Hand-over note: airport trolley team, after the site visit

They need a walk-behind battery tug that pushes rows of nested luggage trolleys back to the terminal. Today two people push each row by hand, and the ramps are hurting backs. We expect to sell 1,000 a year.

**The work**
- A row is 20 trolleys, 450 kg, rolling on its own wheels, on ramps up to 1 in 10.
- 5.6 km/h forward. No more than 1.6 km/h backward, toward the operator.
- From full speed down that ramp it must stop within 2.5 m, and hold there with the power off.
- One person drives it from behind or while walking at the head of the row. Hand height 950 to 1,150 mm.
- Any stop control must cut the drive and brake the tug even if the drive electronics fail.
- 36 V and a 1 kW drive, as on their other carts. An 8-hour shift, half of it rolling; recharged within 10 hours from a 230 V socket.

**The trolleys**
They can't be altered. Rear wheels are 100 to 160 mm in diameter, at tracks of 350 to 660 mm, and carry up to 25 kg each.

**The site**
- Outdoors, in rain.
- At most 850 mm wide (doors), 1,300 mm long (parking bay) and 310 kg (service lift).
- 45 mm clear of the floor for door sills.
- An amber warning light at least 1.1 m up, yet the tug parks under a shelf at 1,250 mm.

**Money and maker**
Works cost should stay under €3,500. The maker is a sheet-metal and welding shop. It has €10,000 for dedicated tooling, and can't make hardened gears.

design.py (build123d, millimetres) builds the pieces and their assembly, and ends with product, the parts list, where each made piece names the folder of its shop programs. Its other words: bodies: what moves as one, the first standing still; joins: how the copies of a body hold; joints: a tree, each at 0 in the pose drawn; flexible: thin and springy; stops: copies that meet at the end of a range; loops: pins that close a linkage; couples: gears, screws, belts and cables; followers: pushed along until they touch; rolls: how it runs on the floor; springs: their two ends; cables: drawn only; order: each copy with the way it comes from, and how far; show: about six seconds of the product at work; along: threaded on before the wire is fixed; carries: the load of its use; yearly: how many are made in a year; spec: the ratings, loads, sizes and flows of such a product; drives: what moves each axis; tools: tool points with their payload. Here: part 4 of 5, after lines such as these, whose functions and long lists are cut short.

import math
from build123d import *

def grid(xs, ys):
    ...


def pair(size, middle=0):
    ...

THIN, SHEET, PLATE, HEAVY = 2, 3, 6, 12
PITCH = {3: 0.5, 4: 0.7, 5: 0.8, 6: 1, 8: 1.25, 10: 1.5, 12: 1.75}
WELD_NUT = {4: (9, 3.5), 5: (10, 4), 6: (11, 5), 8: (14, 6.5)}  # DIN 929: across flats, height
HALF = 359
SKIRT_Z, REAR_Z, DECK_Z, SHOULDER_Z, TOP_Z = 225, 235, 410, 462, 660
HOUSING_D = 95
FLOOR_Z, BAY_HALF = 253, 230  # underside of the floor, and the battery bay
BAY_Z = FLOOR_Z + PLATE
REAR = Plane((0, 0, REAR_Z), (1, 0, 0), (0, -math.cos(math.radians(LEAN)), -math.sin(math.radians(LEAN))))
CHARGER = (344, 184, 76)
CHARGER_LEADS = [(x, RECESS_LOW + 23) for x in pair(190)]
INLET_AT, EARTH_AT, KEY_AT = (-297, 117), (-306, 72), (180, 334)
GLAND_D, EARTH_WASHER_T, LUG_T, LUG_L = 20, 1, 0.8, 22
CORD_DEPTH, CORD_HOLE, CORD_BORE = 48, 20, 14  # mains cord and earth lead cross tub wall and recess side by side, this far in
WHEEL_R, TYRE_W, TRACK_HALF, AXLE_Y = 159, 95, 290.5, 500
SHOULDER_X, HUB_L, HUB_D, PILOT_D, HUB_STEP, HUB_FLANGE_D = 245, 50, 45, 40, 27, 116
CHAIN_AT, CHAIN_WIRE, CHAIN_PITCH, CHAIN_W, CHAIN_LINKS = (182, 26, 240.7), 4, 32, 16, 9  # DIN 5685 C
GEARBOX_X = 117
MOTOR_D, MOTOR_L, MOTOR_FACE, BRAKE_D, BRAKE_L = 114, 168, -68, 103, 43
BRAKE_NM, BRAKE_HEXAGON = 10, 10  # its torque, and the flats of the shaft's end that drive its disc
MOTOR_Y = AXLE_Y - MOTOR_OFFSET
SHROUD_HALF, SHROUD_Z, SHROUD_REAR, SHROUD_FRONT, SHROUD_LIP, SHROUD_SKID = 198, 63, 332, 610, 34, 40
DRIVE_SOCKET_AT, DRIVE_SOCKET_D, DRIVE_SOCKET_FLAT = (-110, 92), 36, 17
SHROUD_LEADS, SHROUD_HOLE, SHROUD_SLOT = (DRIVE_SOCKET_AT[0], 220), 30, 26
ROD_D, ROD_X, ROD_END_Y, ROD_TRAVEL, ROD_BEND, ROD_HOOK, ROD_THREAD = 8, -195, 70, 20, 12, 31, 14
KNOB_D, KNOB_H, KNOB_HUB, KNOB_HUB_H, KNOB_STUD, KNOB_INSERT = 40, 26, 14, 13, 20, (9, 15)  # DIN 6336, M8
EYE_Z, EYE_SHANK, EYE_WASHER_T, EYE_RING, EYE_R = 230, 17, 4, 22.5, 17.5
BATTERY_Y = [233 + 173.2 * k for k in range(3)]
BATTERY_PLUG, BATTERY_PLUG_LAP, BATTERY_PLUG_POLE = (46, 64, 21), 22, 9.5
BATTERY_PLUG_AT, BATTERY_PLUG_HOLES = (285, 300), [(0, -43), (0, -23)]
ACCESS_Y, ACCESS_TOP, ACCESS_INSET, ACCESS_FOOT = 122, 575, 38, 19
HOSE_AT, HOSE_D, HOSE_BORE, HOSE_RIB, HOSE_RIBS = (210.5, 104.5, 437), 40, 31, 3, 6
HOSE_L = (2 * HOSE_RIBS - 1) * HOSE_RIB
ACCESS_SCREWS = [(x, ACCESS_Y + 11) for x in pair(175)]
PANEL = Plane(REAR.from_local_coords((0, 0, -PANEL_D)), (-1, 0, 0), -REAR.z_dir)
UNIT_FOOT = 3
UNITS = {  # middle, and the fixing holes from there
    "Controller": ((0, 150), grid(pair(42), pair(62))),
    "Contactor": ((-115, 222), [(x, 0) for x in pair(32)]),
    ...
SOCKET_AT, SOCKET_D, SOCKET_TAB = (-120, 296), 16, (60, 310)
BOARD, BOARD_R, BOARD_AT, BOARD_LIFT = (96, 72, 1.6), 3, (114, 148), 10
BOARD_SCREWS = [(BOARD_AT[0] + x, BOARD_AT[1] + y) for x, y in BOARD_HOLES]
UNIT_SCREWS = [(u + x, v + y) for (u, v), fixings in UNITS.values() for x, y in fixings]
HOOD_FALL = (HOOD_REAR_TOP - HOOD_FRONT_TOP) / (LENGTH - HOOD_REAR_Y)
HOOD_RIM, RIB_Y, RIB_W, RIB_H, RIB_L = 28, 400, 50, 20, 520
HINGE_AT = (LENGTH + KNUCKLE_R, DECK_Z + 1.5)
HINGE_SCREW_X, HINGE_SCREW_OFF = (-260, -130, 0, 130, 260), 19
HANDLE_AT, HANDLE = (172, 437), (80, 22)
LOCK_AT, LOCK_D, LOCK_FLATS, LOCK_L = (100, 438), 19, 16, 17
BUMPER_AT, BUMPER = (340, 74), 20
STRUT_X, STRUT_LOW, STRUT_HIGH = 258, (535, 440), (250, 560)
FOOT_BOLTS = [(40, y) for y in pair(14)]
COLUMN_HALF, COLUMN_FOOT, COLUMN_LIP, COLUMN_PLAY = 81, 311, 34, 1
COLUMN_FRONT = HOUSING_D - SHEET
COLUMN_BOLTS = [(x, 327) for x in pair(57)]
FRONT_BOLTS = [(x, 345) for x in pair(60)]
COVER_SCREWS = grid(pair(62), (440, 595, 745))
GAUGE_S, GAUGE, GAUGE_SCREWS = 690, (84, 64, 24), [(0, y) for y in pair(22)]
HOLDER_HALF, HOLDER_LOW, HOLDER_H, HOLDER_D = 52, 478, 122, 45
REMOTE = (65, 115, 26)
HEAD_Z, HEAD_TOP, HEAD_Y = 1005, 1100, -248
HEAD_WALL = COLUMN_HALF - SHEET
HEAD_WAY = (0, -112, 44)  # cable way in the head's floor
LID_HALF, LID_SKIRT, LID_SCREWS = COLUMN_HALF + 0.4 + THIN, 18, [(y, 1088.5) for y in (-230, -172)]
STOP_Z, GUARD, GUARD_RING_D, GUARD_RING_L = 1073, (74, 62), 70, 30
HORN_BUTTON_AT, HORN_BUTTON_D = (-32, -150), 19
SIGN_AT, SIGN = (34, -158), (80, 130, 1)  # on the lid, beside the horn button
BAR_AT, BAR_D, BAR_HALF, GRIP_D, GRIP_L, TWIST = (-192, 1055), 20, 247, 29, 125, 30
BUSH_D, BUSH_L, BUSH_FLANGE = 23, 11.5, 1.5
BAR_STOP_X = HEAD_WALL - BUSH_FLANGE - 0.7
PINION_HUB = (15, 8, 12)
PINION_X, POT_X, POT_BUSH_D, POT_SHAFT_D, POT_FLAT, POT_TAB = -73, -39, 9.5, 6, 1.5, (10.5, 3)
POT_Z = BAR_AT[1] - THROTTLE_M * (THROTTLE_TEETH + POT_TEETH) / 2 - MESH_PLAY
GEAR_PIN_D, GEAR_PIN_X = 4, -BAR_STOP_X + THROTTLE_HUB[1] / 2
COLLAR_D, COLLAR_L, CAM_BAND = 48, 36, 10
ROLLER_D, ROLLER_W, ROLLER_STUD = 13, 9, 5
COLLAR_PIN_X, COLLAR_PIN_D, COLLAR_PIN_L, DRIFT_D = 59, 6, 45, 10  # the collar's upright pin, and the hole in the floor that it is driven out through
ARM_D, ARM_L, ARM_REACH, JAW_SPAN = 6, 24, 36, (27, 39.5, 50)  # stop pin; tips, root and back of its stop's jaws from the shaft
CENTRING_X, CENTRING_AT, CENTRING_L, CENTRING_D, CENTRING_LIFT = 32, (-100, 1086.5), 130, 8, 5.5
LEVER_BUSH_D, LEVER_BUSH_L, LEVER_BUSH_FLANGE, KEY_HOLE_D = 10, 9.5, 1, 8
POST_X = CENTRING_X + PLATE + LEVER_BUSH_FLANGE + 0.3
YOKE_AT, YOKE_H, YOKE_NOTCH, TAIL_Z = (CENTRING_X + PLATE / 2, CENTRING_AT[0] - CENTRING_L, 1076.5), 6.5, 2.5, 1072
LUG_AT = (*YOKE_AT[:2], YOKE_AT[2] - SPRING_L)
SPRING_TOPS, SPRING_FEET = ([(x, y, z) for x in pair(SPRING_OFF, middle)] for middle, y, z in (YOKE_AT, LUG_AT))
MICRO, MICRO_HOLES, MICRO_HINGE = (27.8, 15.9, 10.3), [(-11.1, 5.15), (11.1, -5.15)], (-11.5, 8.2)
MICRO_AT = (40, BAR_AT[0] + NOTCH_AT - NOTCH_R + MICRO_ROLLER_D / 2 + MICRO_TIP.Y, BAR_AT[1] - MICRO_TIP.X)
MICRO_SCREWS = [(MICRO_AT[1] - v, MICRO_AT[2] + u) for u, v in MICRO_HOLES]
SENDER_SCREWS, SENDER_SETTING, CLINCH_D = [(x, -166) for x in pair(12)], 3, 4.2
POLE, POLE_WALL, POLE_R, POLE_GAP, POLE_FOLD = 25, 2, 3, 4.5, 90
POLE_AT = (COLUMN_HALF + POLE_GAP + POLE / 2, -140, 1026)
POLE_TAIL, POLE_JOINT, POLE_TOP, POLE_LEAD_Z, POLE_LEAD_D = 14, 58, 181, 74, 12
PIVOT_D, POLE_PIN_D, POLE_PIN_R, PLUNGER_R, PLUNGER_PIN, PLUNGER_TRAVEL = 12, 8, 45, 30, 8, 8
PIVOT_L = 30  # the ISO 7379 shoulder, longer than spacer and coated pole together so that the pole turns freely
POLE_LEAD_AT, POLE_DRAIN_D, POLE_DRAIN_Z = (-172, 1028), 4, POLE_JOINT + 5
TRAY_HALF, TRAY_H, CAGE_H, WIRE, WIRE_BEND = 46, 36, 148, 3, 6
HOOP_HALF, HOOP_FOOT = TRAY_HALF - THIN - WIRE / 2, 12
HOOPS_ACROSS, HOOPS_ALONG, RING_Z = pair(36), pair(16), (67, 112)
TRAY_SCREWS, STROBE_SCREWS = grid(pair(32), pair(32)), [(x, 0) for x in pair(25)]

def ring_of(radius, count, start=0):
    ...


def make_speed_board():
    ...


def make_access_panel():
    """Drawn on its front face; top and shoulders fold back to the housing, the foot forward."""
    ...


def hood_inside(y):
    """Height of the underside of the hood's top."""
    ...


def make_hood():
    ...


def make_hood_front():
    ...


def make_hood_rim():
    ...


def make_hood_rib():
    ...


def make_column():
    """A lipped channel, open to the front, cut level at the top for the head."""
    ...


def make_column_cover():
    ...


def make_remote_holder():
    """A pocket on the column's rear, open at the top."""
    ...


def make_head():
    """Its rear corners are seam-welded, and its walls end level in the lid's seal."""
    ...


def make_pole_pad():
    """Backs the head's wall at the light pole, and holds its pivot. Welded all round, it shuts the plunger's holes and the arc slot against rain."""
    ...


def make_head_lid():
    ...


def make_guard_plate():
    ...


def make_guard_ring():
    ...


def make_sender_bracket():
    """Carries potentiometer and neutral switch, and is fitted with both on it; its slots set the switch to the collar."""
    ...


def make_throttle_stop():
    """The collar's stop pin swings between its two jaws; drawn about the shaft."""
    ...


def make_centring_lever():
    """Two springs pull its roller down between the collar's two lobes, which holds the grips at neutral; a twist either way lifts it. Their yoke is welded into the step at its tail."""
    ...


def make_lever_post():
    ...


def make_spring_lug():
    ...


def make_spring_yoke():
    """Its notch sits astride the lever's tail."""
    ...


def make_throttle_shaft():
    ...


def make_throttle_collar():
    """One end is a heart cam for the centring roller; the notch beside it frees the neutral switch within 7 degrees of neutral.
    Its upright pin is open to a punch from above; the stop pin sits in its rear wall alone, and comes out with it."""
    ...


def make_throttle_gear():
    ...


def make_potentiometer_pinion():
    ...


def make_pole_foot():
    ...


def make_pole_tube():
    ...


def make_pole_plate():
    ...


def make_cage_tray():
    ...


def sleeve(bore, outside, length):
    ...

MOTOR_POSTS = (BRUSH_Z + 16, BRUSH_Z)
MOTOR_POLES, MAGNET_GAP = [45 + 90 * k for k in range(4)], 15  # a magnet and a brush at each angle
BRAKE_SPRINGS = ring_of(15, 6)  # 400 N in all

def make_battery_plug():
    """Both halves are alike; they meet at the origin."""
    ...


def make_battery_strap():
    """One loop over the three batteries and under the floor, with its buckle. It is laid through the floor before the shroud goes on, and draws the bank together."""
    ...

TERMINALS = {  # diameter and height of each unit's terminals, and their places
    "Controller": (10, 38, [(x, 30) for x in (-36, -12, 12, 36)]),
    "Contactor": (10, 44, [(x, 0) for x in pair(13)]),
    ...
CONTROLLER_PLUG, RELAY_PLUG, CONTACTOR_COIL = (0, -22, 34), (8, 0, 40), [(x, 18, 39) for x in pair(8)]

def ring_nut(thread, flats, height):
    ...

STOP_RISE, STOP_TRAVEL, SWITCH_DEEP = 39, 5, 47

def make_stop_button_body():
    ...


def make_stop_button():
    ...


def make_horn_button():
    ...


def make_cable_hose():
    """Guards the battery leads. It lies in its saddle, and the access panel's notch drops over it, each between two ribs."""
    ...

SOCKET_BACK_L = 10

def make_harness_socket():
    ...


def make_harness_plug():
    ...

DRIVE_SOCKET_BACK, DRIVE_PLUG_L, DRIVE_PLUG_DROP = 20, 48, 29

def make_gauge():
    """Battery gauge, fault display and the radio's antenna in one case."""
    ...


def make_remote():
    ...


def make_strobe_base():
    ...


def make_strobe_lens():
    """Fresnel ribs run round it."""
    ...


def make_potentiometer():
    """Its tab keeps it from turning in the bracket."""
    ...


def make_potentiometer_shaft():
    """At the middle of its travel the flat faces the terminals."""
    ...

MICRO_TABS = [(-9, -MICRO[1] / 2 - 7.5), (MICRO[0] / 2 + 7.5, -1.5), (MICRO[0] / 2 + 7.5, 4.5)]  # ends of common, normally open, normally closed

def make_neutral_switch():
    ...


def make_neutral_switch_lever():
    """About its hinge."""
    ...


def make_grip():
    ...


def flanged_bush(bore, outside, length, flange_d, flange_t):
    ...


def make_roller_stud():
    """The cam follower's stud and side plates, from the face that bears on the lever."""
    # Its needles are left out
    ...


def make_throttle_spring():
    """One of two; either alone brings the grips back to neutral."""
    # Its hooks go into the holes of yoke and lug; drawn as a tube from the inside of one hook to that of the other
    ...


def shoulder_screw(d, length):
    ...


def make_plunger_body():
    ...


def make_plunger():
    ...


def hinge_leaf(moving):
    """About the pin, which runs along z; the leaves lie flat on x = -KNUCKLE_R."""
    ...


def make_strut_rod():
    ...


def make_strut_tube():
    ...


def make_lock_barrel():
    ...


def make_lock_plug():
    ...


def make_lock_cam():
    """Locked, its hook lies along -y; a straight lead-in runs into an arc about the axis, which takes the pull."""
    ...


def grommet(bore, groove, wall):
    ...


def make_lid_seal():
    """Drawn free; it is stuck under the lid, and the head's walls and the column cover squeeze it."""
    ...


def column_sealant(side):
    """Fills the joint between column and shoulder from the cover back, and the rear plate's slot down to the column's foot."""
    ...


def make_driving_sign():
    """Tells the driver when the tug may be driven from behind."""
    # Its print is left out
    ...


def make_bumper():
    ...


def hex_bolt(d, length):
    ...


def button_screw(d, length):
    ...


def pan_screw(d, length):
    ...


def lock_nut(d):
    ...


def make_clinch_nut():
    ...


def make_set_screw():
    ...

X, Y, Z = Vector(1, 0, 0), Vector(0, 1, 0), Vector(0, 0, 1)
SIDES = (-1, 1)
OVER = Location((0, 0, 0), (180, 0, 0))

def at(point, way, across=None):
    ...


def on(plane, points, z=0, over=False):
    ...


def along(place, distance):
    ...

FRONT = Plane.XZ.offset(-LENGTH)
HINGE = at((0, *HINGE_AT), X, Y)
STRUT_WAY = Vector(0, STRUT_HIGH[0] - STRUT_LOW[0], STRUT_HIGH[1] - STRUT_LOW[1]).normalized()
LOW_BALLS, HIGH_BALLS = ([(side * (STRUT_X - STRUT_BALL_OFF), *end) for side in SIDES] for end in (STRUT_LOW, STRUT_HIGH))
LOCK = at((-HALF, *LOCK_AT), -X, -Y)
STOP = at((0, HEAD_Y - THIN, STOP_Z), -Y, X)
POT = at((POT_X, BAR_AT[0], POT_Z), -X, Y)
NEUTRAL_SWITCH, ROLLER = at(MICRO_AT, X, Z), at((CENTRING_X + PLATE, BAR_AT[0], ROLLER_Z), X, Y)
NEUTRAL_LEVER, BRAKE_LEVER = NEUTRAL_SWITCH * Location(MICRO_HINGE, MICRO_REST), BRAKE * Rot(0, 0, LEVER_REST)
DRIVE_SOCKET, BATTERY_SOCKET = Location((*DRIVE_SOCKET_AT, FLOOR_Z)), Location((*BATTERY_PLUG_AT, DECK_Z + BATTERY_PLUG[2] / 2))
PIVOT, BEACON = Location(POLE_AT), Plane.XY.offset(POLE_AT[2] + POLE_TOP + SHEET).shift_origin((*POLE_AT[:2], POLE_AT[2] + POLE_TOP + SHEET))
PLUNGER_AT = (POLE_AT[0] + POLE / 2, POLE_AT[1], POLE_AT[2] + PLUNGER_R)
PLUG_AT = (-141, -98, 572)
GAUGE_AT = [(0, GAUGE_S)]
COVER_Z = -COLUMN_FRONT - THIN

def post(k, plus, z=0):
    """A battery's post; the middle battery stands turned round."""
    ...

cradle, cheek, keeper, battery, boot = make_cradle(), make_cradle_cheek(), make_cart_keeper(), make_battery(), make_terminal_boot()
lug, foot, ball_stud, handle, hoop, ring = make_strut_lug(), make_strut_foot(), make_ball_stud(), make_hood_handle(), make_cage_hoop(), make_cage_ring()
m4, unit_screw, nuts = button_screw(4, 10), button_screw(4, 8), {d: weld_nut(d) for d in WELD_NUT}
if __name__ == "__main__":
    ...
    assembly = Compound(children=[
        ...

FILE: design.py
        *[p * unit_screw for p in on(PANEL, UNIT_SCREWS, UNIT_FOOT)],  # Unit screw with locking patch
        *[p * sleeve(3, 4.2, BOARD_LIFT + PLATE) for p in on(PANEL, BOARD_SCREWS, -PLATE)],  # Board standoff
        *[p * make_speed_board() for p in on(PANEL, [BOARD_AT], BOARD_LIFT)],  # Speed board
        *[p * pan_screw(3, 6) for p in on(PANEL, BOARD_SCREWS, BOARD_LIFT + BOARD[2])],  # Board screw with locking patch
        *[p * make_harness_socket() for p in on(PANEL, [SOCKET_AT])],  # Harness socket
        *[p * ring_nut(SOCKET_D, 19, 3) for p in on(PANEL, [SOCKET_AT], -PLATE, True)],  # Harness socket nut
        *[p * make_harness_plug() for p in on(PANEL, [SOCKET_AT])],  # Harness plug
        *[Location((0, y, BAY_Z), (0, 0, 180 * k)) * battery for k, y in enumerate(BATTERY_Y)],  # Battery
        make_battery_strap(),  # Battery strap-1
        *[Location(post(k, 0)) * boot for k in range(3)],  # Minus boot
        *[Location(post(k, 1)) * boot for k in range(3)],  # Plus boot
        BATTERY_SOCKET * make_battery_plug(),  # Battery socket-1
        BATTERY_SOCKET * OVER * make_battery_plug(),  # Battery plug-1
        *[BATTERY_SOCKET * p * pan_screw(5, 30) for p in on(Plane.XY, BATTERY_PLUG_HOLES, BATTERY_PLUG[2] / 2)],  # Battery socket screw with locking patch
        at(HOSE_AT, Y) * make_cable_hose(),  # Cable hose-1
        Plane.XZ.offset(-ACCESS_Y).location * make_access_panel(),  # Access panel-1
        *[p * pan_screw(5, 8) for p in on(Plane.XY, ACCESS_SCREWS, BAY_Z + THIN)],  # Access panel screw with locking patch

        make_hood(),  # Hood-1
        FRONT.location * make_hood_front(),  # Hood front-1
        *[p * nuts[5] for p in on(FRONT, grid(HINGE_SCREW_X, [HINGE_AT[1] + HINGE_SCREW_OFF]), SHEET)],  # Hinge weld nut
        REAR.location * make_hood_rim(),  # Hood rim-1
        Location((0, RIB_Y, hood_inside(RIB_Y)), (-math.degrees(math.atan(HOOD_FALL)), 0, 0)) * make_hood_rib(),  # Hood rib-1
        *[at((x, *STRUT_HIGH), X, Y) * lug for x in (-STRUT_X - SHEET, STRUT_X)],  # Strut lug
        HINGE * hinge_leaf(0),  # Hinge fixed leaf-1
        HINGE * hinge_leaf(1),  # Hinge moving leaf-1
        *[p * button_screw(5, 10) for z in pair(HINGE_SCREW_OFF, HINGE_AT[1]) for p in on(FRONT, grid(HINGE_SCREW_X, [z]), -THIN, True)],  # Hinge screw with thread lock
        *[at((s * HALF, *HANDLE_AT), X * s, Y) * handle for s in SIDES],  # Hood handle
        LOCK * make_lock_barrel(),  # Lock barrel-1
        LOCK * make_lock_plug(),  # Lock plug-1
        LOCK * make_lock_cam(),  # Lock cam-1
        along(LOCK, -THIN - 3) * ring_nut(LOCK_D, 22, 3),  # Lock nut-1
        *[Location((s * BUMPER_AT[0], BUMPER_AT[1], DECK_Z)) * make_bumper() for s in SIDES],  # Hood bumper
        *[Location((s * STRUT_X, STRUT_LOW[0], DECK_Z), (0, 0, 90 - 90 * s)) * foot for s in SIDES],  # Strut foot
        *[at((s * (STRUT_X + x), STRUT_LOW[0] + y, DECK_Z - PLATE), -Z) * hex_bolt(6, 12) for s in SIDES for x, y in FOOT_BOLTS],  # Strut foot bolt with thread lock
        *[at(p, STRUT_WAY, X * s) * make_strut_rod() for s, p in zip(SIDES, LOW_BALLS)],  # Gas strut rod
        *[at(p, -STRUT_WAY, X * s) * make_strut_tube() for s, p in zip(SIDES, HIGH_BALLS)],  # Gas strut tube
        *[at(p, X * s, Y) * ball_stud for s, p in zip(SIDES * 2, LOW_BALLS + HIGH_BALLS)],  # Ball stud
        *[at((s * (STRUT_X + wall), *end), X * s, Y) * lock_nut(8) for end, wall in ((STRUT_LOW, PLATE), (STRUT_HIGH, SHEET)) for s in SIDES],  # Strut nut

        REAR.location * make_column(),  # Column-1
        column_sealant(-1),  # Left column sealant-1
        column_sealant(1),  # Right column sealant-1
        *[p * nuts[4] for p in on(REAR, COVER_SCREWS, SHEET - COLUMN_FRONT)],  # Cover weld nut
        *[p * sleeve(8.4, 24, 2) for p in on(REAR, COLUMN_BOLTS, SHEET)],  # Column washer
        *[p * hex_bolt(8, 20) for p in on(REAR, COLUMN_BOLTS, SHEET + 2)],  # Column bolt with thread lock
        *[p * button_screw(8, 16) for p in on(REAR, FRONT_BOLTS, -HOUSING_D, True)],  # Column front bolt with thread lock
        *[p * make_remote_holder() for p in on(REAR, [(0, HOLDER_LOW)], SHEET)],  # Remote holder
        *[p * Rot(0, 180, 0) * make_remote() for p in on(REAR, [(0, HOLDER_LOW + REMOTE[1] / 2)], SHEET + HOLDER_D - THIN)],  # Remote
        REAR.location * make_column_cover(),  # Column cover-1
        *[p * m4 for p in on(REAR, COVER_SCREWS, COVER_Z, True)],  # Cover screw with thread lock
        *[p * Rot(0, 180, 0) * make_gauge() for p in on(REAR, GAUGE_AT, COVER_Z)],  # Battery gauge
        *[p * m4 for p in on(REAR, [(x, GAUGE_S + y) for x, y in GAUGE_SCREWS], -COLUMN_FRONT)],  # Gauge screw with locking patch
        make_head(),  # Head-1
        *[at((s * HEAD_WALL, y, z), -X * s, Y) * nuts[4] for s in SIDES for y, z in LID_SCREWS],  # Lid weld nut
        at((HEAD_WALL - HEAVY, *POLE_AT[1:]), X, Y) * make_pole_pad(),  # Pole pad-1
        Location((*HEAD_WAY[:2], HEAD_Z)) * grommet(36, HEAD_WAY[2], SHEET),  # Harness grommet-1
        make_head_lid(),  # Head lid-1
        make_lid_seal(),  # Lid seal-1
        *[at((s * LID_HALF, y, z), X * s) * m4 for s in SIDES for y, z in LID_SCREWS],  # Lid screw with thread lock
        along(STOP, -THIN) * make_guard_plate(),  # Guard plate-1
        STOP * make_guard_ring(),  # Guard ring-1
        STOP * make_stop_button_body(),  # Emergency stop body-1
        STOP * make_stop_button(),  # Emergency stop button-1
        along(STOP, -THIN - SHEET - 6) * ring_nut(22, 27, 6),  # Emergency stop nut-1
        Location((*HORN_BUTTON_AT, HEAD_TOP)) * make_horn_button(),  # Horn button-1
        Location((*HORN_BUTTON_AT, HEAD_TOP - THIN - 4)) * ring_nut(HORN_BUTTON_D, 22, 4),  # Horn button nut-1
        Location((*SIGN_AT, HEAD_TOP)) * make_driving_sign(),  # Driving sign-1

        Location((0, *BAR_AT)) * make_throttle_shaft(),  # Throttle shaft-1
        *[at((s * (BAR_HALF - GRIP_L), *BAR_AT), X * s) * make_grip() for s in SIDES],  # Grip
        *[at((s * HEAD_WALL, *BAR_AT), X * s) * flanged_bush(BAR_D, BUSH_D, BUSH_L, 30, BUSH_FLANGE) for s in SIDES],  # Throttle bush
        at((-BAR_STOP_X, *BAR_AT), X, -Z) * make_throttle_gear(),  # Throttle gear-1
        Location((GEAR_PIN_X, BAR_AT[0], BAR_AT[1] - 16)) * sleeve(2.4, GEAR_PIN_D + 0.04, 32),  # Gear pin-1
        at((BAR_STOP_X - COLLAR_L, *BAR_AT), X, Y) * make_throttle_collar(),  # Throttle collar-1
        Location((COLLAR_PIN_X, BAR_AT[0], BAR_AT[1] - COLLAR_PIN_L / 2)) * sleeve(3.6, COLLAR_PIN_D + 0.04, COLLAR_PIN_L),  # Throttle pin-1
        at((COLLAR_PIN_X, BAR_AT[0] - ARM_REACH, BAR_AT[1]), Y, X) * sleeve(3.6, ARM_D + 0.04, ARM_L),  # Throttle stop pin-1
        at((COLLAR_PIN_X - PLATE / 2, *BAR_AT), X, Y) * make_throttle_stop(),  # Throttle stop-1
        at((POST_X, *CENTRING_AT), X, Y) * make_lever_post(),  # Lever post-1
        at((CENTRING_X, *CENTRING_AT), X, Y) * make_centring_lever(),  # Centring lever-1
        at((CENTRING_X + PLATE, *CENTRING_AT), -X, Y) * flanged_bush(CENTRING_D, LEVER_BUSH_D, LEVER_BUSH_L, 15, LEVER_BUSH_FLANGE),  # Lever bush-1
        ROLLER * make_roller_stud(),  # Centring roller stud-1
        along(ROLLER, 0.5) * sleeve(6.04, ROLLER_D, ROLLER_W),  # Centring roller-1
        along(ROLLER, -PLATE) * OVER * lock_nut(ROLLER_STUD),  # Roller nut-1
        at((POST_X, *CENTRING_AT), -X, Y) * shoulder_screw(CENTRING_D, 10),  # Lever screw with thread lock-1
        at(YOKE_AT, Y, X) * make_spring_yoke(),  # Spring yoke-1
        *[Location(p) * make_throttle_spring() for p in SPRING_FEET],  # Throttle spring
        at(LUG_AT, -Y, X) * make_spring_lug(),  # Spring lug-1
        make_sender_bracket(),  # Sender bracket-1
        *[p * button_screw(4, 6) for p in on(Plane.XY, SENDER_SCREWS, HEAD_Z + SHEET + THIN)],  # Sender screw with locking patch
        NEUTRAL_SWITCH * make_neutral_switch(),  # Neutral switch-1
        NEUTRAL_LEVER * make_neutral_switch_lever(),  # Neutral switch lever-1
        *[p * make_clinch_nut() for p in on(Plane.YZ, MICRO_SCREWS, MICRO_AT[0] - THIN, True)],  # Switch clinch nut
        *[p * pan_screw(3, 16) for p in on(Plane.YZ, MICRO_SCREWS, MICRO_AT[0] + MICRO[2])],  # Switch screw with locking patch
        POT * make_potentiometer(),  # Potentiometer-1
        POT * make_potentiometer_shaft(),  # Potentiometer shaft-1
        along(POT, THIN) * ring_nut(POT_BUSH_D, 14, 2.5),  # Potentiometer nut-1
        at((PINION_X, BAR_AT[0], POT_Z), X, Y) * make_potentiometer_pinion(),  # Potentiometer pinion-1
        at((PINION_X + PINION_HUB[1] / 2, BAR_AT[0] + POT_FLAT + 6, POT_Z), Y) * make_set_screw(),  # Pinion set screw with thread lock-1

        PIVOT * make_pole_foot(),  # Pole foot-1
        PIVOT * make_pole_tube(),  # Pole tube-1
        along(PIVOT, POLE_TOP) * make_pole_plate(),  # Pole plate-1
        at((COLUMN_HALF, *POLE_AT[1:]), X) * sleeve(PIVOT_D + 0.2, 24, POLE_GAP),  # Pivot washer-1
        at((COLUMN_HALF, *POLE_AT[1:]), X) * shoulder_screw(PIVOT_D, PIVOT_L),  # Pivot screw with thread lock-1
        at((HEAD_WALL + 0.5, POLE_AT[1], POLE_AT[2] + POLE_PIN_R), X) * sleeve(5, POLE_PIN_D + 0.04, 32),  # Pole stop pin-1
        at(PLUNGER_AT, X, Y) * make_plunger_body(),  # Plunger body-1
        at(PLUNGER_AT, X, Y) * make_plunger(),  # Plunger-1
        at((HEAD_WALL, *POLE_LEAD_AT), X) * grommet(4, POLE_LEAD_D, SHEET),  # Head grommet-1
        PIVOT * at((0, -POLE / 2, POLE_LEAD_Z), Y) * grommet(4, POLE_LEAD_D, POLE_WALL),  # Pole grommet-1
        BEACON.location * make_strobe_base(),  # Strobe-1
        BEACON.location * make_strobe_lens(),  # Strobe lens-1
        BEACON.location * make_cage_tray(),  # Cage tray-1
        *[p * nuts[4] for p in on(BEACON, TRAY_SCREWS, THIN)],  # Cage weld nut
        *[p * hoop for p in on(BEACON, grid([0], HOOPS_ACROSS), HOOP_FOOT) + [q * Rot(0, 0, 90) for q in on(BEACON, grid(HOOPS_ALONG, [0]), HOOP_FOOT - WIRE)]],  # Cage hoop
        *[along(BEACON.location, z) * ring for z in RING_Z],  # Cage ring
        *[p * button_screw(4, 12) for p in on(BEACON, STROBE_SCREWS, -SHEET, True)],  # Strobe screw with locking patch
        *[p * m4 for p in on(BEACON, TRAY_SCREWS, -SHEET, True)],  # Cage screw with locking patch
    ])


# Wiring
def cable(d, colour, *points):
    """A point is a place on the frame, or (body, place)."""
    return {"d": d, "finish": f"{colour} rubber", "through": [list(p) if isinstance(p, tuple) and isinstance(p[0], str) else ["frame", list(p)] for p in points]}


def panel(u, s, z):
    return PANEL.from_local_coords((u, s, z))


def rear(x, s, z):
    return REAR.from_local_coords((x, s, z))


def terminal(name, k):
    (u, s), (_, top, places) = UNITS[name][0], TERMINALS[name]
    return (u + places[k][0], s + places[k][1], top)


def on_unit(name, spot, shift=0):
    return (UNITS[name][0][0] + spot[0] + shift, UNITS[name][0][1] + spot[1], spot[2])


def jumper(d, colour, a, b, height, *between):
    """A lead that arches from one terminal of the electronics plate to another."""
    way = [a[:2], *between, b[:2]]
    near = lambda p, q: Vector(p) + (Vector(q) - Vector(p)).normalized() * min(4 * d, math.dist(p, q) / 3)
    tops = [near(way[0], way[1]), *map(Vector, between), near(way[-1], way[-2])]
    return cable(d, colour, panel(*a), *[panel(p.X, p.Y, height) for p in tops], panel(*b))


BOARD_PLUGS = {"J1": (27, 26), "J2": (10.25, 26), "J3": (-13.75, 26), "J4": (-29, 26), "J5": (40, 21)}  # supply, receiver, grips, controller, key
board_plug = lambda name: (BOARD_AT[0] + BOARD_PLUGS[name][0], BOARD_AT[1] + BOARD_PLUGS[name][1], BOARD_LIFT + BOARD[2] + 1)
logic = lambda shift: on_unit("Controller", CONTROLLER_PLUG, shift)
HARNESS = [*ring_of(4.2, 6), (0, 0)]


def into_boot(k, plus, z):
    return [post(k, plus, z) + X * x for x in (32, 18, 4)]


def battery_pole(plus, half):
    """Where a lead leaves the battery plug's fixed half (-1) or its loose one (1)."""
    end = BATTERY_SOCKET.position + (BATTERY_PLUG_POLE * (1 - 2 * plus), half * (BATTERY_PLUG[1] - BATTERY_PLUG_LAP / 2), 0)
    return [end, end + Y * half * 14]


def drive_socket(dx, dy):
    """Down into the back of the drive socket."""
    return [DRIVE_SOCKET.position + (dx + x, dy, DRIVE_SOCKET_BACK + z) for x, z in ((4, 13), (0, 0))]


def from_drive_plug(dx, dz):
    """Out of the drive plug and through the shroud's grommet, at this place in each."""
    (x, z), start = SHROUD_LEADS, DRIVE_SOCKET_AT[1] + DRIVE_PLUG_L
    return [(x + dx, y, FLOOR_Z - DRIVE_PLUG_DROP + dz) for y in (start, start + 30)] + [(x + dx, y, z + dz) for y in (SHROUD_REAR - 40, SHROUD_REAR - 10, SHROUD_REAR + 13)]


def drip_loop(x, inside):
    """Its lowest point lies well behind and below the electronics plate's edge."""
    return [rear(x, 293 + inside, -74), rear(x, 293 + inside, -56), rear(x, 303 + 0.6 * inside, -41 - 0.8 * inside), rear(x, 345, -39 - inside)]


def up_the_column(k):
    """Core k of the harness, from its plug over the plate's edge, through a drip loop above the charger's recess and up inside the column."""
    (a, b), (u, s) = HARNESS[k], SOCKET_AT
    return [panel(u + a, s + b, 30), panel(u + a + 3, s + b, 46), panel(u + 30, s + b, 60 - a), panel(-40, s + b, 60 - a), panel(-8 - a, 297 + b, 38), panel(-a, 298 + b, 0),
            *drip_loop(a, b), rear(a, 480, -45 - b), rear(a, 620, -45 - b)]


def into_head(k):
    a, b = HARNESS[k]
    return [*up_the_column(k), rear(a, 740, -42 - b), (HEAD_WAY[0] + a, HEAD_WAY[1] + b, HEAD_Z + 2)]


def through_hose(dx, dz):
    """From the electronics' side to the batteries'."""
    return [Vector(HOSE_AT) + (dx, y, dz) for y in (0, HOSE_L / 2, HOSE_L)]


def charger_lead(k, plus):
    """From the charger through the recess's back and the access panel's notch to one post."""
    (a, b), (x, s), end = ring_of(4, 6)[2 * k + plus], CHARGER_LEADS[1], post(k, plus)
    above = end.Z + 36 + 4 * plus
    across = [(140, end.Y - 4, above), (end.X + 80, end.Y, above - 6)] if end.X < 0 else []
    turn = [(186 + a, end.Y - 30, above), *across] if end.Y > BATTERY_Y[0] else [(186 + a, end.Y - 8, above - 22 + 14 * bool(across)), *across]
    return cable(3.5, ("black", "red")[plus], rear(CHARGER[0] / 2, s + 12 + b, -42 + a), rear(x - 5 + a, s + 6 + b, -50 + a), rear(x + a, s + b, -72), rear(x + a, s + b, -95),
                 (208 + a, 82, 385 + b), *through_hose(a, b - 6.5), (205 + a, 160, 442 + b), *turn, *into_boot(k, plus, 18.5))


def from_socket(k, colour, *points):
    """Lead k from the back of the harness socket, over the plate's edge to its front."""
    (a, b), (u, s) = [*ring_of(3.2, 6), (0, 0)][k], SOCKET_AT
    back = [(u + a, s + b, -SOCKET_BACK_L), (u + a + 3, s + b, -24), (u + 22, s + b, a - 32), (u + 42 - a, s + b, -20), (u + 44 - a, s + b - 1, 4)]
    return cable(3, colour, *[panel(*p) for p in (*back, *points)])


def to_key(colour, k, *points):
    """Lead k from the electronics plate, over its edge, to the key switch."""
    a, b = ring_of(5, 4, 45)[k]
    return cable(3, colour, *[panel(*p) for p in points], panel(72 + a, 292 + b / 2, 32), panel(44 + a, 299 + b, -8), rear(-14, 298 + b, -22 - a), rear(24, 298 + b, -24 - a),
                 rear(110, 300 + b, -46 - a), rear(152, 312 + b, -66 - a), rear(KEY_AT[0] + a - 5, KEY_AT[1] + b - 5, -65), rear(KEY_AT[0] + a, KEY_AT[1] + b, -SWITCH_DEEP))


LEAD_X, LEAD_Y, LEAD_Z = POLE_AT[0], POLE_AT[1], POLE_AT[2] + POLE_LEAD_Z

# Supply rails
#   36 V traction: three 12 V batteries in series, battery plug, 80 A fuse, contactor, 140 A controller, drive plug; 16 mm2 leads, also to the motor.
#     The controller is set to 85 A forward (245 N m at the axle), 35 A in reverse (100 N m) and 55 A in braking (160 N m).
#     Without ballast that braking can lift the caster: it pitches the tug with some 271 N m, and only 258 N m hold the caster down.
#     It also scales the throttle: a full twist gives 5.6 km/h forward, and only 1.6 km/h in reverse, toward the operator.
#     The spring brake gives 168 N m at the axle, 1057 N at the floor. With its row of 450 kg the tug is rated for ramps up to 1 in 10, which take 710 N.
#   36 V control: a 10 mm2 feed to the 7.5 A fuse, then the key's first pole, shut at HAND and at REMOTE. It feeds the two rails below and,
#     through the charger interlock relay, the controller's logic and the stop chain.
#   Stop chain (1.1 A): the receiver's stop relay, at HAND as at REMOTE, then both contacts of the stop button, then the
#     plus of the contactor's coil and of the brake's coil (0.8 A). The controller switches their minus only, so either stop opens the contactor
#     and drops the brake without it. It reads the brake's microswitch, and doesn't drive while the brake is released by hand.
#   36 V accessories, 3 A fuse: horn (1 A; its button or the receiver switches it to minus), strobe (0.2 A), gauge.
#   36 V radio, 2 A fuse: speed board and, through it, the receiver. The board's 5 V feeds the throttle's potentiometer (1.1 to 3.9 V,
#     neutral and dead band taught at the test; under 0.5 or over 4.5 V the controller stops). The controller drives only while the board gives
#     it ENABLE: the key's second pole feeds the grips' neutral switch at HAND, and the receiver's slow and fast relays at REMOTE.
#   230 V mains, 3 A, earthed to the chassis: charger (a fused pair of 10 A leads to each battery) and the interlock relay's coil.
# A cable of several cores (harness, brake, mains, relay coil, the leads to a plug) is drawn as one
CABLES = [
    # Traction
    cable(8, "red", *battery_pole(1, 1), (262, 398, 428), (228, 404, 440), (200, 372, 454), (192, 300, 466), (192, 232, 472), (180, 196, 474), *into_boot(0, 1, 10)),
    cable(8, "black", *battery_pole(0, 1), (284, 404, 426), (250, 428, 436), (206, 430, 456), (156, 424, 476), (70, 436, 476), (-10, 500, 475), (-52, 528, 474), *into_boot(2, 0, 10)),
    cable(8, "red", *battery_pole(1, -1), (250, 200, 430), (214, 168, 442), *through_hose(-4.5, 6)[::-1], (186, 86, 424), panel(*terminal("Main fuse holder", 0))),
    cable(8, "black", *battery_pole(0, -1), (266, 194, 430), (224, 164, 442), *through_hose(4.5, 6)[::-1], (196, 84, 446), (160, 92, 452), panel(-90, 186, 50), panel(*terminal("Controller", 0))),
    *[cable(8, "black", *into_boot(k, 0, 10)[::-1], post(k, 0, 10) + (58, 14, 0), (post(k, 0, 10) + post(k + 1, 1, 10)) / 2 + X * 68, post(k + 1, 1, 10) + (58, -14, 0),
            *into_boot(k + 1, 1, 10)) for k in (0, 1)],
    cable(8, "red", panel(*terminal("Main fuse holder", 1)), panel(-100, 178, 34), panel(-118, 202, 43), panel(*terminal("Contactor", 0))),
    cable(8, "red", panel(*terminal("Contactor", 1)), panel(-60, 220, 46), panel(-28, 204, 43), panel(*terminal("Controller", 1))),
    cable(8, "yellow", panel(*terminal("Controller", 2)), panel(28, 150, 38), panel(40, 110, 35), (-74, 103, 312), *drive_socket(6, 5)),
    cable(8, "blue", panel(*terminal("Controller", 3)), panel(48, 150, 38), panel(58, 108, 35), (-90, 104, 314), *drive_socket(-5, 5)),
    # Brake coil (plus from the stop chain, minus from the controller) and the brake's microswitch
    cable(3, "brown", panel(*on_unit("Contactor", CONTACTOR_COIL[0])), panel(-148, 226, 46), panel(-166, 170, 36), panel(-160, 90, 24), panel(-130, 50, 14), (40, 96, 290), (-70, 86, 288), *drive_socket(7, -5)),
    cable(3, "black", panel(*logic(18)), panel(22, 112, 40), panel(28, 80, 24), (-70, 94, 298), *drive_socket(0, -5)),
    cable(4, "grey", panel(*logic(12)), panel(16, 112, 40), panel(22, 78, 20), (-76, 96, 302), *drive_socket(-7, -5)),
    # The transaxle's own leads, from the drive plug: motor, brake coil, microswitch
    *[cable(8, colour, *from_drive_plug(dx, 3), (x, MOTOR_Y - 32, 229), (GEARBOX_X + z, MOTOR_Y, WHEEL_R + MOTOR_D / 2 + 10))
      for colour, dx, x, z in (("yellow", 5, -98, MOTOR_POSTS[0]), ("blue", -4, -110, MOTOR_POSTS[1]))],
    cable(4, "black", *from_drive_plug(3, -6), (-122, MOTOR_Y - 46, 216), (-136, MOTOR_Y - 20, 221), (-142, MOTOR_Y - 4, WHEEL_R + BRAKE_D / 2)),
    cable(4, "grey", *from_drive_plug(-3, -6), (-134, MOTOR_Y - 48, 220), (-155, MOTOR_Y + 4, 222), (-165, MOTOR_Y + 24, 208), (-166.5, MOTOR_Y + 25, 188), (-165.5, MOTOR_Y + 22, WHEEL_R + 14)),
    # Column harness: potentiometer and gauge (three cores each); stop button with its contacts in series, horn button and strobe (two each); neutral switch
    cable(4, "black", *into_head(0), (10, -118, 1040), (8, -150, 1070), (2, -185, 1075), (0, HEAD_Y - THIN + SWITCH_DEEP, STOP_Z + 1)),
    cable(4, "black", *into_head(2), (-14, -124, 1024), (-30, -148, 1025), (POT_X + 5, BAR_AT[0] + 20, POT_Z)),
    cable(3, "black", *into_head(3), (-12, -118, 1040), (-28, -143, 1056), (*HORN_BUTTON_AT, HEAD_TOP - 26)),
    *[cable(2, "white", *into_head(k), *way, (NEUTRAL_SWITCH * Location((*tab, MICRO[2] / 2))).position)
      for k, tab, way in ((5, MICRO_TABS[0], [(12, -112, 1028), (32, -122, 1033)]), (6, MICRO_TABS[1], [(8, -114, 1040), (34, -128, 1058), (45, -138, 1070), (45, -148, 1072)]))],
    # The strobe's lead bows out behind the pole, 170 long for the 125 that the folded pole needs; both grommets grip it
    cable(4, "black", *into_head(1), (14, -122, 1021), (34, -127, 1020), (53, -135, 1019), (58, -156, 1021), (63, -168.5, 1026), (HEAD_WALL - 4, *POLE_LEAD_AT), (HEAD_WALL + 1.5, *POLE_LEAD_AT),
          (COLUMN_HALF + 4, *POLE_LEAD_AT), (99, -172, 1034), (104, -173, 1058), *[("light pole", [LEAD_X + x, LEAD_Y + y, LEAD_Z + z]) for x, y, z in (
              (4, -46, -22), (2, -68, -10), (0, -71, 10), (0, -54, 17), (0, -32, 3), (0, -17, 0), (0, -11.5, 0), (0, -7, 0.4), (0, 3, 8), (0, 4, 26))],
          ("light pole", [LEAD_X, LEAD_Y, POLE_AT[2] + POLE_TOP - 40]), ("light pole", list(BEACON.origin))),
    cable(4, "black", *up_the_column(4), rear(0, GAUGE_S - 16, -58), rear(0, GAUGE_S, -80), rear(0, GAUGE_S, COVER_Z)),
    # Antenna lead, from the receiver to the gauge's case
    cable(3, "grey", panel(*terminal("Receiver", 0)), panel(26, 270, 44), panel(14, 292, 34), panel(9, 298, 0), *drip_loop(-9, 0), rear(-9, 480, -45), rear(-9, 620, -45),
          rear(-6, GAUGE_S - 16, -58), rear(-4.5, GAUGE_S, -80), rear(-4.5, GAUGE_S, COVER_Z)),
    # Control circuit on the electronics plate; fuse k lies between the block's terminals k and k + 3
    cable(6.5, "red", *[panel(*p) for p in (terminal("Main fuse holder", 1), (-66, 166, 36), (-52, 196, 38), (-16, 222, 30), (44, 226, 26), terminal("Fuse block", 0))]),
    to_key("red", 0, terminal("Fuse block", 3), (108, 234, 38), (92, 268, 44)),
    to_key("orange", 1, terminal("Fuse block", 1), (72, 250, 38)),
    to_key("grey", 3, board_plug("J5"), (150, 184, 36), (126, 216, 52), (102, 262, 50)),  # hand or remote
    jumper(3, "orange", terminal("Fuse block", 1), terminal("Fuse block", 2), 28),
    jumper(3, "orange", terminal("Fuse block", 1), terminal("Interlock relay", 1), 48),
    jumper(3, "orange", terminal("Interlock relay", 0), logic(6), 46, (70, 196), (20, 160)),
    jumper(3, "orange", terminal("Interlock relay", 0), terminal("Receiver", 1), 56, (60, 232)),
    jumper(3, "red", terminal("Fuse block", 5), board_plug("J1"), 44, (122, 215)),
    jumper(3, "black", terminal("Controller", 0), board_plug("J1"), 48, (0, 198), (100, 192)),
    jumper(4, "grey", terminal("Receiver", 0), board_plug("J2"), 46, (60, 215)),
    jumper(3, "white", board_plug("J4"), logic(0), 47, (40, 148)),
    jumper(3, "brown", on_unit("Contactor", CONTACTOR_COIL[1]), logic(-12), 47, (-60, 200), (-30, 150)),
    jumper(3, "red", terminal("Horn", 1), terminal("Fuse block", 4), 41, (-62, 112), (-60, 200), (-20, 226), (50, 228)),
    jumper(3, "black", terminal("Horn", 0), terminal("Receiver", 0), 38, (-70, 122), (-66, 190), (-48, 236)),
    # From the harness socket: the stop button's two ends, potentiometer and neutral switch, the accessories' plus and minus, the horn button, the controller's fault signal to the gauge
    from_socket(0, "brown", (-84, 282, 30), (-108, 256, 50), on_unit("Contactor", CONTACTOR_COIL[0])),
    from_socket(1, "orange", (-62, 282, 30), (-36, 268, 42), (-18, 260, 38), terminal("Receiver", 2)),

    from_socket(2, "white", (-58, 287, 24), (-20, 284, 34), (55, 262, 40), (66, 205, 36), (98, 180, 28), board_plug("J3")),
    from_socket(3, "red", (-54, 288, 20), (10, 283, 38), (88, 268, 44), (108, 248, 38), terminal("Fuse block", 4)),
    from_socket(4, "black", (-68, 276, 34), (-56, 230, 58), (-40, 190, 52), terminal("Controller", 0)),
    from_socket(5, "blue", (-74, 276, 28), (-72, 200, 28), (-72, 128, 36), (-102, 105, 40), terminal("Horn", 0)),
    from_socket(6, "yellow", (-70, 280, 40), (-62, 232, 62), (-40, 176, 58), (-14, 140, 50), logic(-6)),
    # Charger
    *[charger_lead(k, plus) for k in range(3) for plus in (0, 1)],
    cable(6, "black", rear(-CHARGER[0] / 2, 112, -30), rear(-186, 104, -44), rear(*CHARGER_LEADS[0], -72), rear(*CHARGER_LEADS[0], -96), panel(186, 130, 28), panel(174, 196, 52),
          panel(*on_unit("Interlock relay", RELAY_PLUG))),
    # The mains cord is coiled round the column's foot
    cable(8, "#2a2a2c", rear(-CHARGER[0] / 2, INLET_AT[1] + 6, -CORD_DEPTH), *[rear(x, INLET_AT[1] + 1.7, -CORD_DEPTH) for x in (-205, -225, -245)], rear(-280, INLET_AT[1], -50),
          rear(*INLET_AT, -22), rear(*INLET_AT, 26), (-288, -66, 325), (-250, -52, 278), (-190, -30, 251), (-110, -26, 258), (-20, -38, 305), (45, -50, 390), (56, -70, 500),
          (60, -96, 600), (92, -98, 660), (108, -40, 674), (85, 22, 670), (0, 30, 667), (-85, 22, 670), (-110, -40, 680), (-92, -98, 664), (-30, -104, 618), (30, -108, 606),
          (95, -108, 640), (120, -50, 684), (90, 20, 682), (0, 28, 678), (-88, 20, 682), (-101, -40, 692), (-78, -104, 672), (0, -104, 648), (78, -104, 668), (100, -45, 696),
          (84, 18, 693), (0, 26, 689), (-90, 14, 694), (-124, -50, 692), (-138, -98, 655), ("mains plug", list(PLUG_AT))),
    cable(3, "green", rear(EARTH_AT[0] + LUG_L - 1, EARTH_AT[1], -PLATE - 3.6), rear(-272, 76, -16), rear(-264, 102, -42), *[rear(x, INLET_AT[1] - 4.3, -CORD_DEPTH) for x in (-245, -233, -220, -205)],
          rear(-CHARGER[0] / 2, INLET_AT[1] - 8, -CORD_DEPTH - 6)),
]


BLACK, RED, ZINC = "#1b1b1d paint", "#a3151f paint", "zinc steel"
TRANSAXLE = f"sealed transaxle: 16.8:1 gearbox with differential, 36 V 1000 W permanent-magnet DC motor, {BRAKE_NM} N m spring brake with latching release lever and microswitch"
DRIVE_WHEEL = "foam-filled wheel 318 x 95 on steel rim, 3 holes on 85, 250 kg"
SWIVEL_CASTER = "swivel caster 203 x 50 rubber, plate 102 x 114, 270 kg"
GAS_STRUT = "gas spring 8/18, stroke 200, length 485, 100 N, ball sockets and M8 studs"
CONTINUOUS_HINGE = "continuous hinge 60 x 2, 600 long, pin 5"
QUARTER_TURN = "quarter-turn cam lock 19 x 17, slotted, hooked cam 26"
STOP_SWITCH = "compact red mushroom stop switch, latching, twist to free, for a 22.3 hole, two NC contacts 10 A, IP65"
KEY_SWITCH = "panel key switch 22 mm, 3 positions (hand, off, remote), 2 poles, 48 V 10 A, with key and tag"
HORN_SWITCH = "panel push button 19 mm, 1 NO, 48 V 3 A, IP65"
THROTTLE_POT = "potentiometer 24 mm, 5 k linear, 6 mm flatted shaft, locating tab, sealed"
SPRING_PLUNGER = "spring plunger 5/8-11, pin 8, travel 8, T handle"
STROBE = "amber LED strobe beacon 12 to 48 V 6 W"
CONNECTOR = "round locking connector 16 mm, 12 pins, keyed, 5 A"
DRIVE_CONNECTOR = "sealed round bayonet connector 36 mm with elbow plug, keyed, 2 pins 100 A and 4 pins 5 A"
NEUTRAL_MICROSWITCH = "sealed roller-lever microswitch, V3 size, gold changeover contact, 48 V, IP67"
CAM_FOLLOWER = "stud-type needle cam follower 13 x 9, M5, sealed"
STAR_KNOB = "star knob 40, M8x20 stud, DIN 6336"
GLAND = "cable gland M20 with flange, for 8 mm cord"


def made(names, material="mild steel S235", finish=BLACK):
    return {name: {"folder": name.lower().replace(" ", "_"), "material": material, "finish": finish} for name in names.split(", ")}


def bought(title, material, finish, grams, *threads):
    return {"bought": title, "material": material, "finish": finish, "grams": grams, **({"threads": list(threads)} if threads else {})}


def thread(male, d, pitch, z0, z1, x=0, y=0):
    return {"male": male, "d": d, "pitch": pitch, "from": [x, y, z0], "to": [x, y, z1]}


def copies(name, *numbers):
    """copies("Bolt", 4) gives Bolt-1 to Bolt-4, copies("Bolt", 3, 4) Bolt-3 and Bolt-4."""
    return [f"{name}-{k}" for k in range(numbers[0] if len(numbers) > 1 else 1, numbers[-1] + 1)]


def first(names, number=1):
    return [f"{name}-{number}" for name in names.split(", ")]


def put(names, way=None, travel=60, **more):
    return {"put": first(names) if isinstance(names, str) else names, **({"from": list(way), "travel": travel} if way else {}), **more}


def group(name, *steps):
    return {"group": name, "steps": list(steps)}


def joint(name, kind, base, moves, point, axis, span=None, **more):
    return {"name": name, "type": kind, "on": base, "moves": moves, "at": list(point), "axis": list(axis), **({"range": span} if span else {}), **more}


AXLE_END = lambda shoulder: thread(True, 12, PITCH[12], shoulder + HUB_L - 2, shoulder + HUB_L + 20)
TRANSAXLE_PARTS = {  # copies, material, finish, grams, threads
    "Gear case": (1, "aluminium A380", "aluminium", 2250), "Case gasket": (1, "rubber NBR", "black rubber", 9), "Case cover": (1, "aluminium A380", "aluminium", 440),
    "Case screw": (4, "steel", ZINC, 4), "Axle tube": (1, "steel", "blackened steel", 2310), "Seat sleeve": (2, "rubber NBR", "black rubber", 55),
    "Needle bearing": (4, "bearing steel 100Cr6", "steel", 28), "Axle lip seal": (2, "rubber NBR", "black rubber", 2), "Ring gear": (1, "case-hardened steel 16MnCr5", "steel", 3050),
    "Ring gear bush": (1, "sintered bronze", "bronze", 20), "Pinion circlip": (1, "spring steel", "blackened steel", 2),
    "Spider pin": (2, "case-hardened steel 16MnCr5", "steel", 35), "Spider gear": (2, "case-hardened steel 16MnCr5", "steel", 90), "Spider bush": (2, "sintered bronze", "bronze", 13),
    "Side gear": (2, "case-hardened steel 16MnCr5", "steel", 220), "Cross pin": (2, "hardened steel", "steel", 17),
    "Left half shaft": (1, "alloy steel 42CrMo4", "steel", 1520, AXLE_END(SHOULDER_X + GEARBOX_X)),
    "Right half shaft": (1, "alloy steel 42CrMo4", "steel", 595, AXLE_END(SHOULDER_X - GEARBOX_X)), "Drive pinion": (1, "case-hardened steel 16MnCr5", "steel", 64),
    "Pinion bearing outer ring": (2, "bearing steel 100Cr6", "steel", 14), "Pinion bearing inner ring": (2, "bearing steel 100Cr6", "steel", 7),
    "Pinion lip seal": (1, "rubber NBR", "black rubber", 2), "Motor coupling": (1, "steel", "blackened steel", 45), "Motor stator": (1, "steel, ferrite magnets", "black paint", 3100),
    "Motor rotor": (1, "electrical steel, copper", "copper", 4000), "Motor end shield": (2, "aluminium A380", "aluminium", 240),
    "Motor bearing outer ring": (2, "bearing steel 100Cr6", "steel", 24), "Motor bearing inner ring": (2, "bearing steel 100Cr6", "steel", 12),
    "Motor brush": (len(MOTOR_POLES), "carbon", "dark grey", 8), "Brake body": (1, "steel", ZINC, 1440), "Brake disc": (1, "steel, friction lining", "brown", 90),
    "Brake pressure plate": (1, "steel", "steel", 290), "Brake release pin": (1, "hardened steel", "steel", 2), "Brake coil": (1, "copper", "copper", 590), "Brake spring": (len(BRAKE_SPRINGS), "spring steel", "steel", 2),
    "Brake lever": (1, "case-hardened steel 16MnCr5", ZINC, 55), "Brake microswitch": (1, "PA6", "black plastic", 8), "Brake switch plunger": (1, "acetal", "red plastic", 0.1),
}
CASTER_PARTS = {
    "Caster plate": (1, "steel", ZINC, 860), "Caster fork": (1, "steel", ZINC, 1190), "Caster axle": (1, "steel", ZINC, 110),
    "Caster bearing inner ring": (2, "bearing steel 100Cr6", "steel", 12), "Caster bearing outer ring": (2, "bearing steel 100Cr6", "steel", 24),
    "Caster wheel": (1, "aluminium A380", "aluminium", 1000), "Caster tread": (1, "rubber", "#55575a rubber", 770),
}
STANDARD = {
    "Axle clamp bolt with thread lock": "ISO4017 M8x25", "Axle nut": "ISO7040 M12", "Wheel nut": "ISO7040 M10", "Caster bolt with thread lock": "ISO4017 M10x16", "Chain screw with thread lock": "ISO7380 M6x10",
    "Underbody bolt with thread lock": "ISO4017 M6x10", "Cradle washer": "ISO7089 M8", "Cradle bolt with thread lock": "ISO4017 M8x20", "Release washer": "ISO7089 M8", "Charger screw with thread lock": "ISO7380 M6x12",
    "Gland screw with locking patch": "ISO7380 M4x10", "Earth stud": "ISO7380 M6x16", "Earth nut": "ISO4032 M6", "Panel standoff": "STANDOFF M5x10", "Panel screw with locking patch": "ISO7045 M5x12", "Unit screw with locking patch": "ISO7380 M4x8", "Board standoff": "STANDOFF M3x16",
    "Board screw with locking patch": "ISO7045 M3x6", "Access panel screw with locking patch": "ISO7045 M5x8", "Hinge screw with thread lock": "ISO7380 M5x10", "Strut foot bolt with thread lock": "ISO4017 M6x12", "Strut nut": "ISO7040 M8",
    "Column bolt with thread lock": "ISO4017 M8x20", "Column front bolt with thread lock": "ISO7380 M8x16", "Cover screw with thread lock": "ISO7380 M4x10", "Gauge screw with locking patch": "ISO7380 M4x10", "Lid screw with thread lock": "ISO7380 M4x10",
    "Roller nut": "ISO7040 M5", "Sender screw with locking patch": "ISO7380 M4x6", "Switch clinch nut": "CLINCH M3", "Switch screw with locking patch": "ISO7045 M3x16",
    "Battery socket screw with locking patch": "ISO7045 M5x30", "Pinion set screw with thread lock": "ISO4026 M3x6", "Strobe screw with locking patch": "ISO7380 M4x12", "Cage screw with locking patch": "ISO7380 M4x10",
}
GROMMETS = {"Shroud": "24 x 30 x 3", "Tub": "14 x 20 x 6", "Recess": "14 x 20 x 3", "Charger": "14 x 20 x 3", "Harness": "36 x 44 x 3", "Head": "4 x 12 x 3", "Pole": "4 x 12 x 2"}
WELD_NUTS = {"Column": 8, "Charger": 6, "Hinge": 5, "Cover": 4, "Lid": 4, "Cage": 4}


def whole(parts):
    return [copy for name, (count, *_) in parts.items() for copy in copies(name, count)]


def wheel_body(k):
    return [("Left", "Right")[k - 1] + " half shaft-1", *first("Side gear, Cross pin, Axle key, Hub boss, Hub flange, Axle washer, Axle nut, Rim, Tyre", k),
            *copies("Wheel stud", 3 * k - 2, 3 * k), *copies("Wheel nut", 3 * k - 2, 3 * k)]


BACK, AHEAD, SLOPE = REAR.z_dir, -REAR.z_dir, REAR.y_dir
BOTH = ((1, -X), (2, X))
LEFT_RIGHT = ((1, "left"), (2, "right"))

product = {
    "name": "Walk-behind battery pusher for luggage trolleys (three-wheeled tug)",
    "yearly": 1000,
    "pieces": {
        **made("Tub, Side plate, Rear plate, Left shoulder, Right shoulder, Housing frame, Charger recess, Front plate, Caster pad, Axle hanger, Battery rail, "
               "Lock catch, Hose saddle, Chain tab, Axle clamp, Drive shroud, Rod guide, Hub flange, Cradle, Cradle cheek, Cradle kerb, Electronics plate, Access panel, "
               "Strut foot, Column, Column cover, Remote holder, Head, Head lid, Guard plate, Guard ring, Throttle stop, Lever post, Spring lug, "
               "Pole pad, Pole foot, Pole tube, Pole plate, Cage tray, Cage hoop, Cage ring, Gutter"),
        **made("Hood, Hood front, Hood rim, Hood rib, Strut lug", finish=RED),
        **made("Hub boss", "structural steel S355"),
        **made("Release rod, Centring lever, Spring yoke, Sender bracket", finish=ZINC),
        **made("Throttle shaft", finish="blackened steel"),  # black-passivated zinc
        **made("Throttle collar, Cart keeper", "free-cutting steel 11SMnPb30", ZINC),
        **made("Throttle gear", "acetal (POM)", "white plastic"),
        **made("Potentiometer pinion", "brass C360", "brass"),
        **made("Throttle spring, Release spring", "stainless steel 304", "stainless steel"),
        **made("Speed board", "FR4", "green"),
        **{name: {"bought": size, "finish": ZINC} for name, size in STANDARD.items()},
        **{name: bought(TRANSAXLE, *data) for name, (_, *data) in TRANSAXLE_PARTS.items()},
        **{name: bought(SWIVEL_CASTER, *data) for name, (_, *data) in CASTER_PARTS.items()},
        **{f"{name} grommet": bought(f"rubber grommet {size}", "rubber EPDM", "black rubber", 3) for name, size in GROMMETS.items()},
        **{f"{name} weld nut": bought(f"hexagon weld nut DIN 929 M{d}", "mild steel", RED if name == "Hinge" else BLACK, round(d ** 3 / 90, 1), thread(False, d, PITCH[d], -0.5, WELD_NUT[d][1]))
           for name, d in WELD_NUTS.items()},
        "Axle key": bought("parallel key 3/16 inch square, 36 long", "steel C45", "steel", 6),
        "Wheel stud": bought("knurled wheel stud M10 x 32", "steel", ZINC, 27, thread(True, 10, PITCH[10], HEAVY, 32)),
        "Axle washer": bought("large washer ISO 7093 M12", "steel", ZINC, 22),
        **{name: bought("large washer ISO 7093 M8", "steel", ZINC, 6) for name in ("Column washer", "Keeper washer")},
        "Keeper knob": bought(STAR_KNOB, "PA6-GF30", "black plastic", 16.5),
        "Keeper knob stud": bought(STAR_KNOB, "steel", ZINC, 13.6, thread(True, 8, PITCH[8], 0, -KNOB_STUD)),
        "Rim": bought(DRIVE_WHEEL, "steel", "#c9cacc paint", 1800),
        "Tyre": bought(DRIVE_WHEEL, "rubber, foam-filled", "black rubber", 5900),
        "Anti-static chain": bought(f"link chain DIN 5685 C {CHAIN_WIRE} x {CHAIN_PITCH}, {CHAIN_LINKS} links", "mild steel", ZINC, 76),
        "Rod stop pin": bought("spring pin ISO 8752 3 x 16", "spring steel", "blackened steel", 0.6),
        "Release split pin": {**bought("opened split pin ISO1234 2 x 16, in 8 mm pin, zinc-plated steel", "mild steel", ZINC, 0.4), "flexible": True},
        "Gear pin": bought("spring pin ISO 8752 4 x 32", "spring steel", "blackened steel", 2),
        "Pole stop pin": bought("spring pin ISO 8752 8 x 32", "stainless steel", "stainless steel", 8),
        "Throttle pin": bought("spring pin ISO 8752 6 x 45", "spring steel", "blackened steel", 6),
        "Throttle stop pin": bought("spring pin ISO 8752 6 x 24", "spring steel", "blackened steel", 3),
        "Release knob": bought("ball knob DIN 319 E 32, with brass insert M8", "bakelite", "black plastic", 22, thread(False, 8, PITCH[8], 0, -ROD_THREAD)),
        "Eye bolt with thread lock": bought("eye bolt DIN 580 M10", "steel", ZINC, 110, thread(True, 10, PITCH[10], 0, -EYE_SHANK)),
        "Row strap": bought("webbing strap 25 mm x 7 m, 5 kN, with sewn eye, length adjuster and coated snap hook", "fabric", "#e04a1c fabric", 330),
        "Eye washer": bought("thick washer DIN 7349 M10", "steel", ZINC, 13),
        "Charger": bought("watertight three-bank battery charger, 230 V in, 3 x 12 V 10 A out, with mains fuse and fused output leads", "aluminium", "#202022 paint", 6200),
        "Cord gland": bought(GLAND, "PA6", "#303236 plastic", 34, thread(True, GLAND_D, 1.5, 0, -16)),
        "Cord gland nut": bought(GLAND, "PA6", "black plastic", 4, thread(False, GLAND_D, 1.5, 0, 6)),
        "Earth lock washer": bought("serrated lock washer DIN 6798 A M6", "spring steel", ZINC, 0.4),
        "Earth lug": bought("crimp ring terminal M6, 1.5 mm2", "copper", "tin", 1.5),
        "Cable hose": bought("slit corrugated cable conduit 40 x 31", "PP", "black plastic", 5),
        "Mains plug": bought("earthed mains plug 250 V 16 A, rewirable, with cord grip", "PVC", "black plastic", 40),
        "Key switch": bought(KEY_SWITCH, "zinc", "chrome", 60, thread(True, 22, 1.5, 0, -14)),
        "Key": bought(KEY_SWITCH, "brass", "nickel", 15),
        "Key switch nut": bought(KEY_SWITCH, "zinc", ZINC, 8, thread(False, 22, 1.5, 0, 6)),
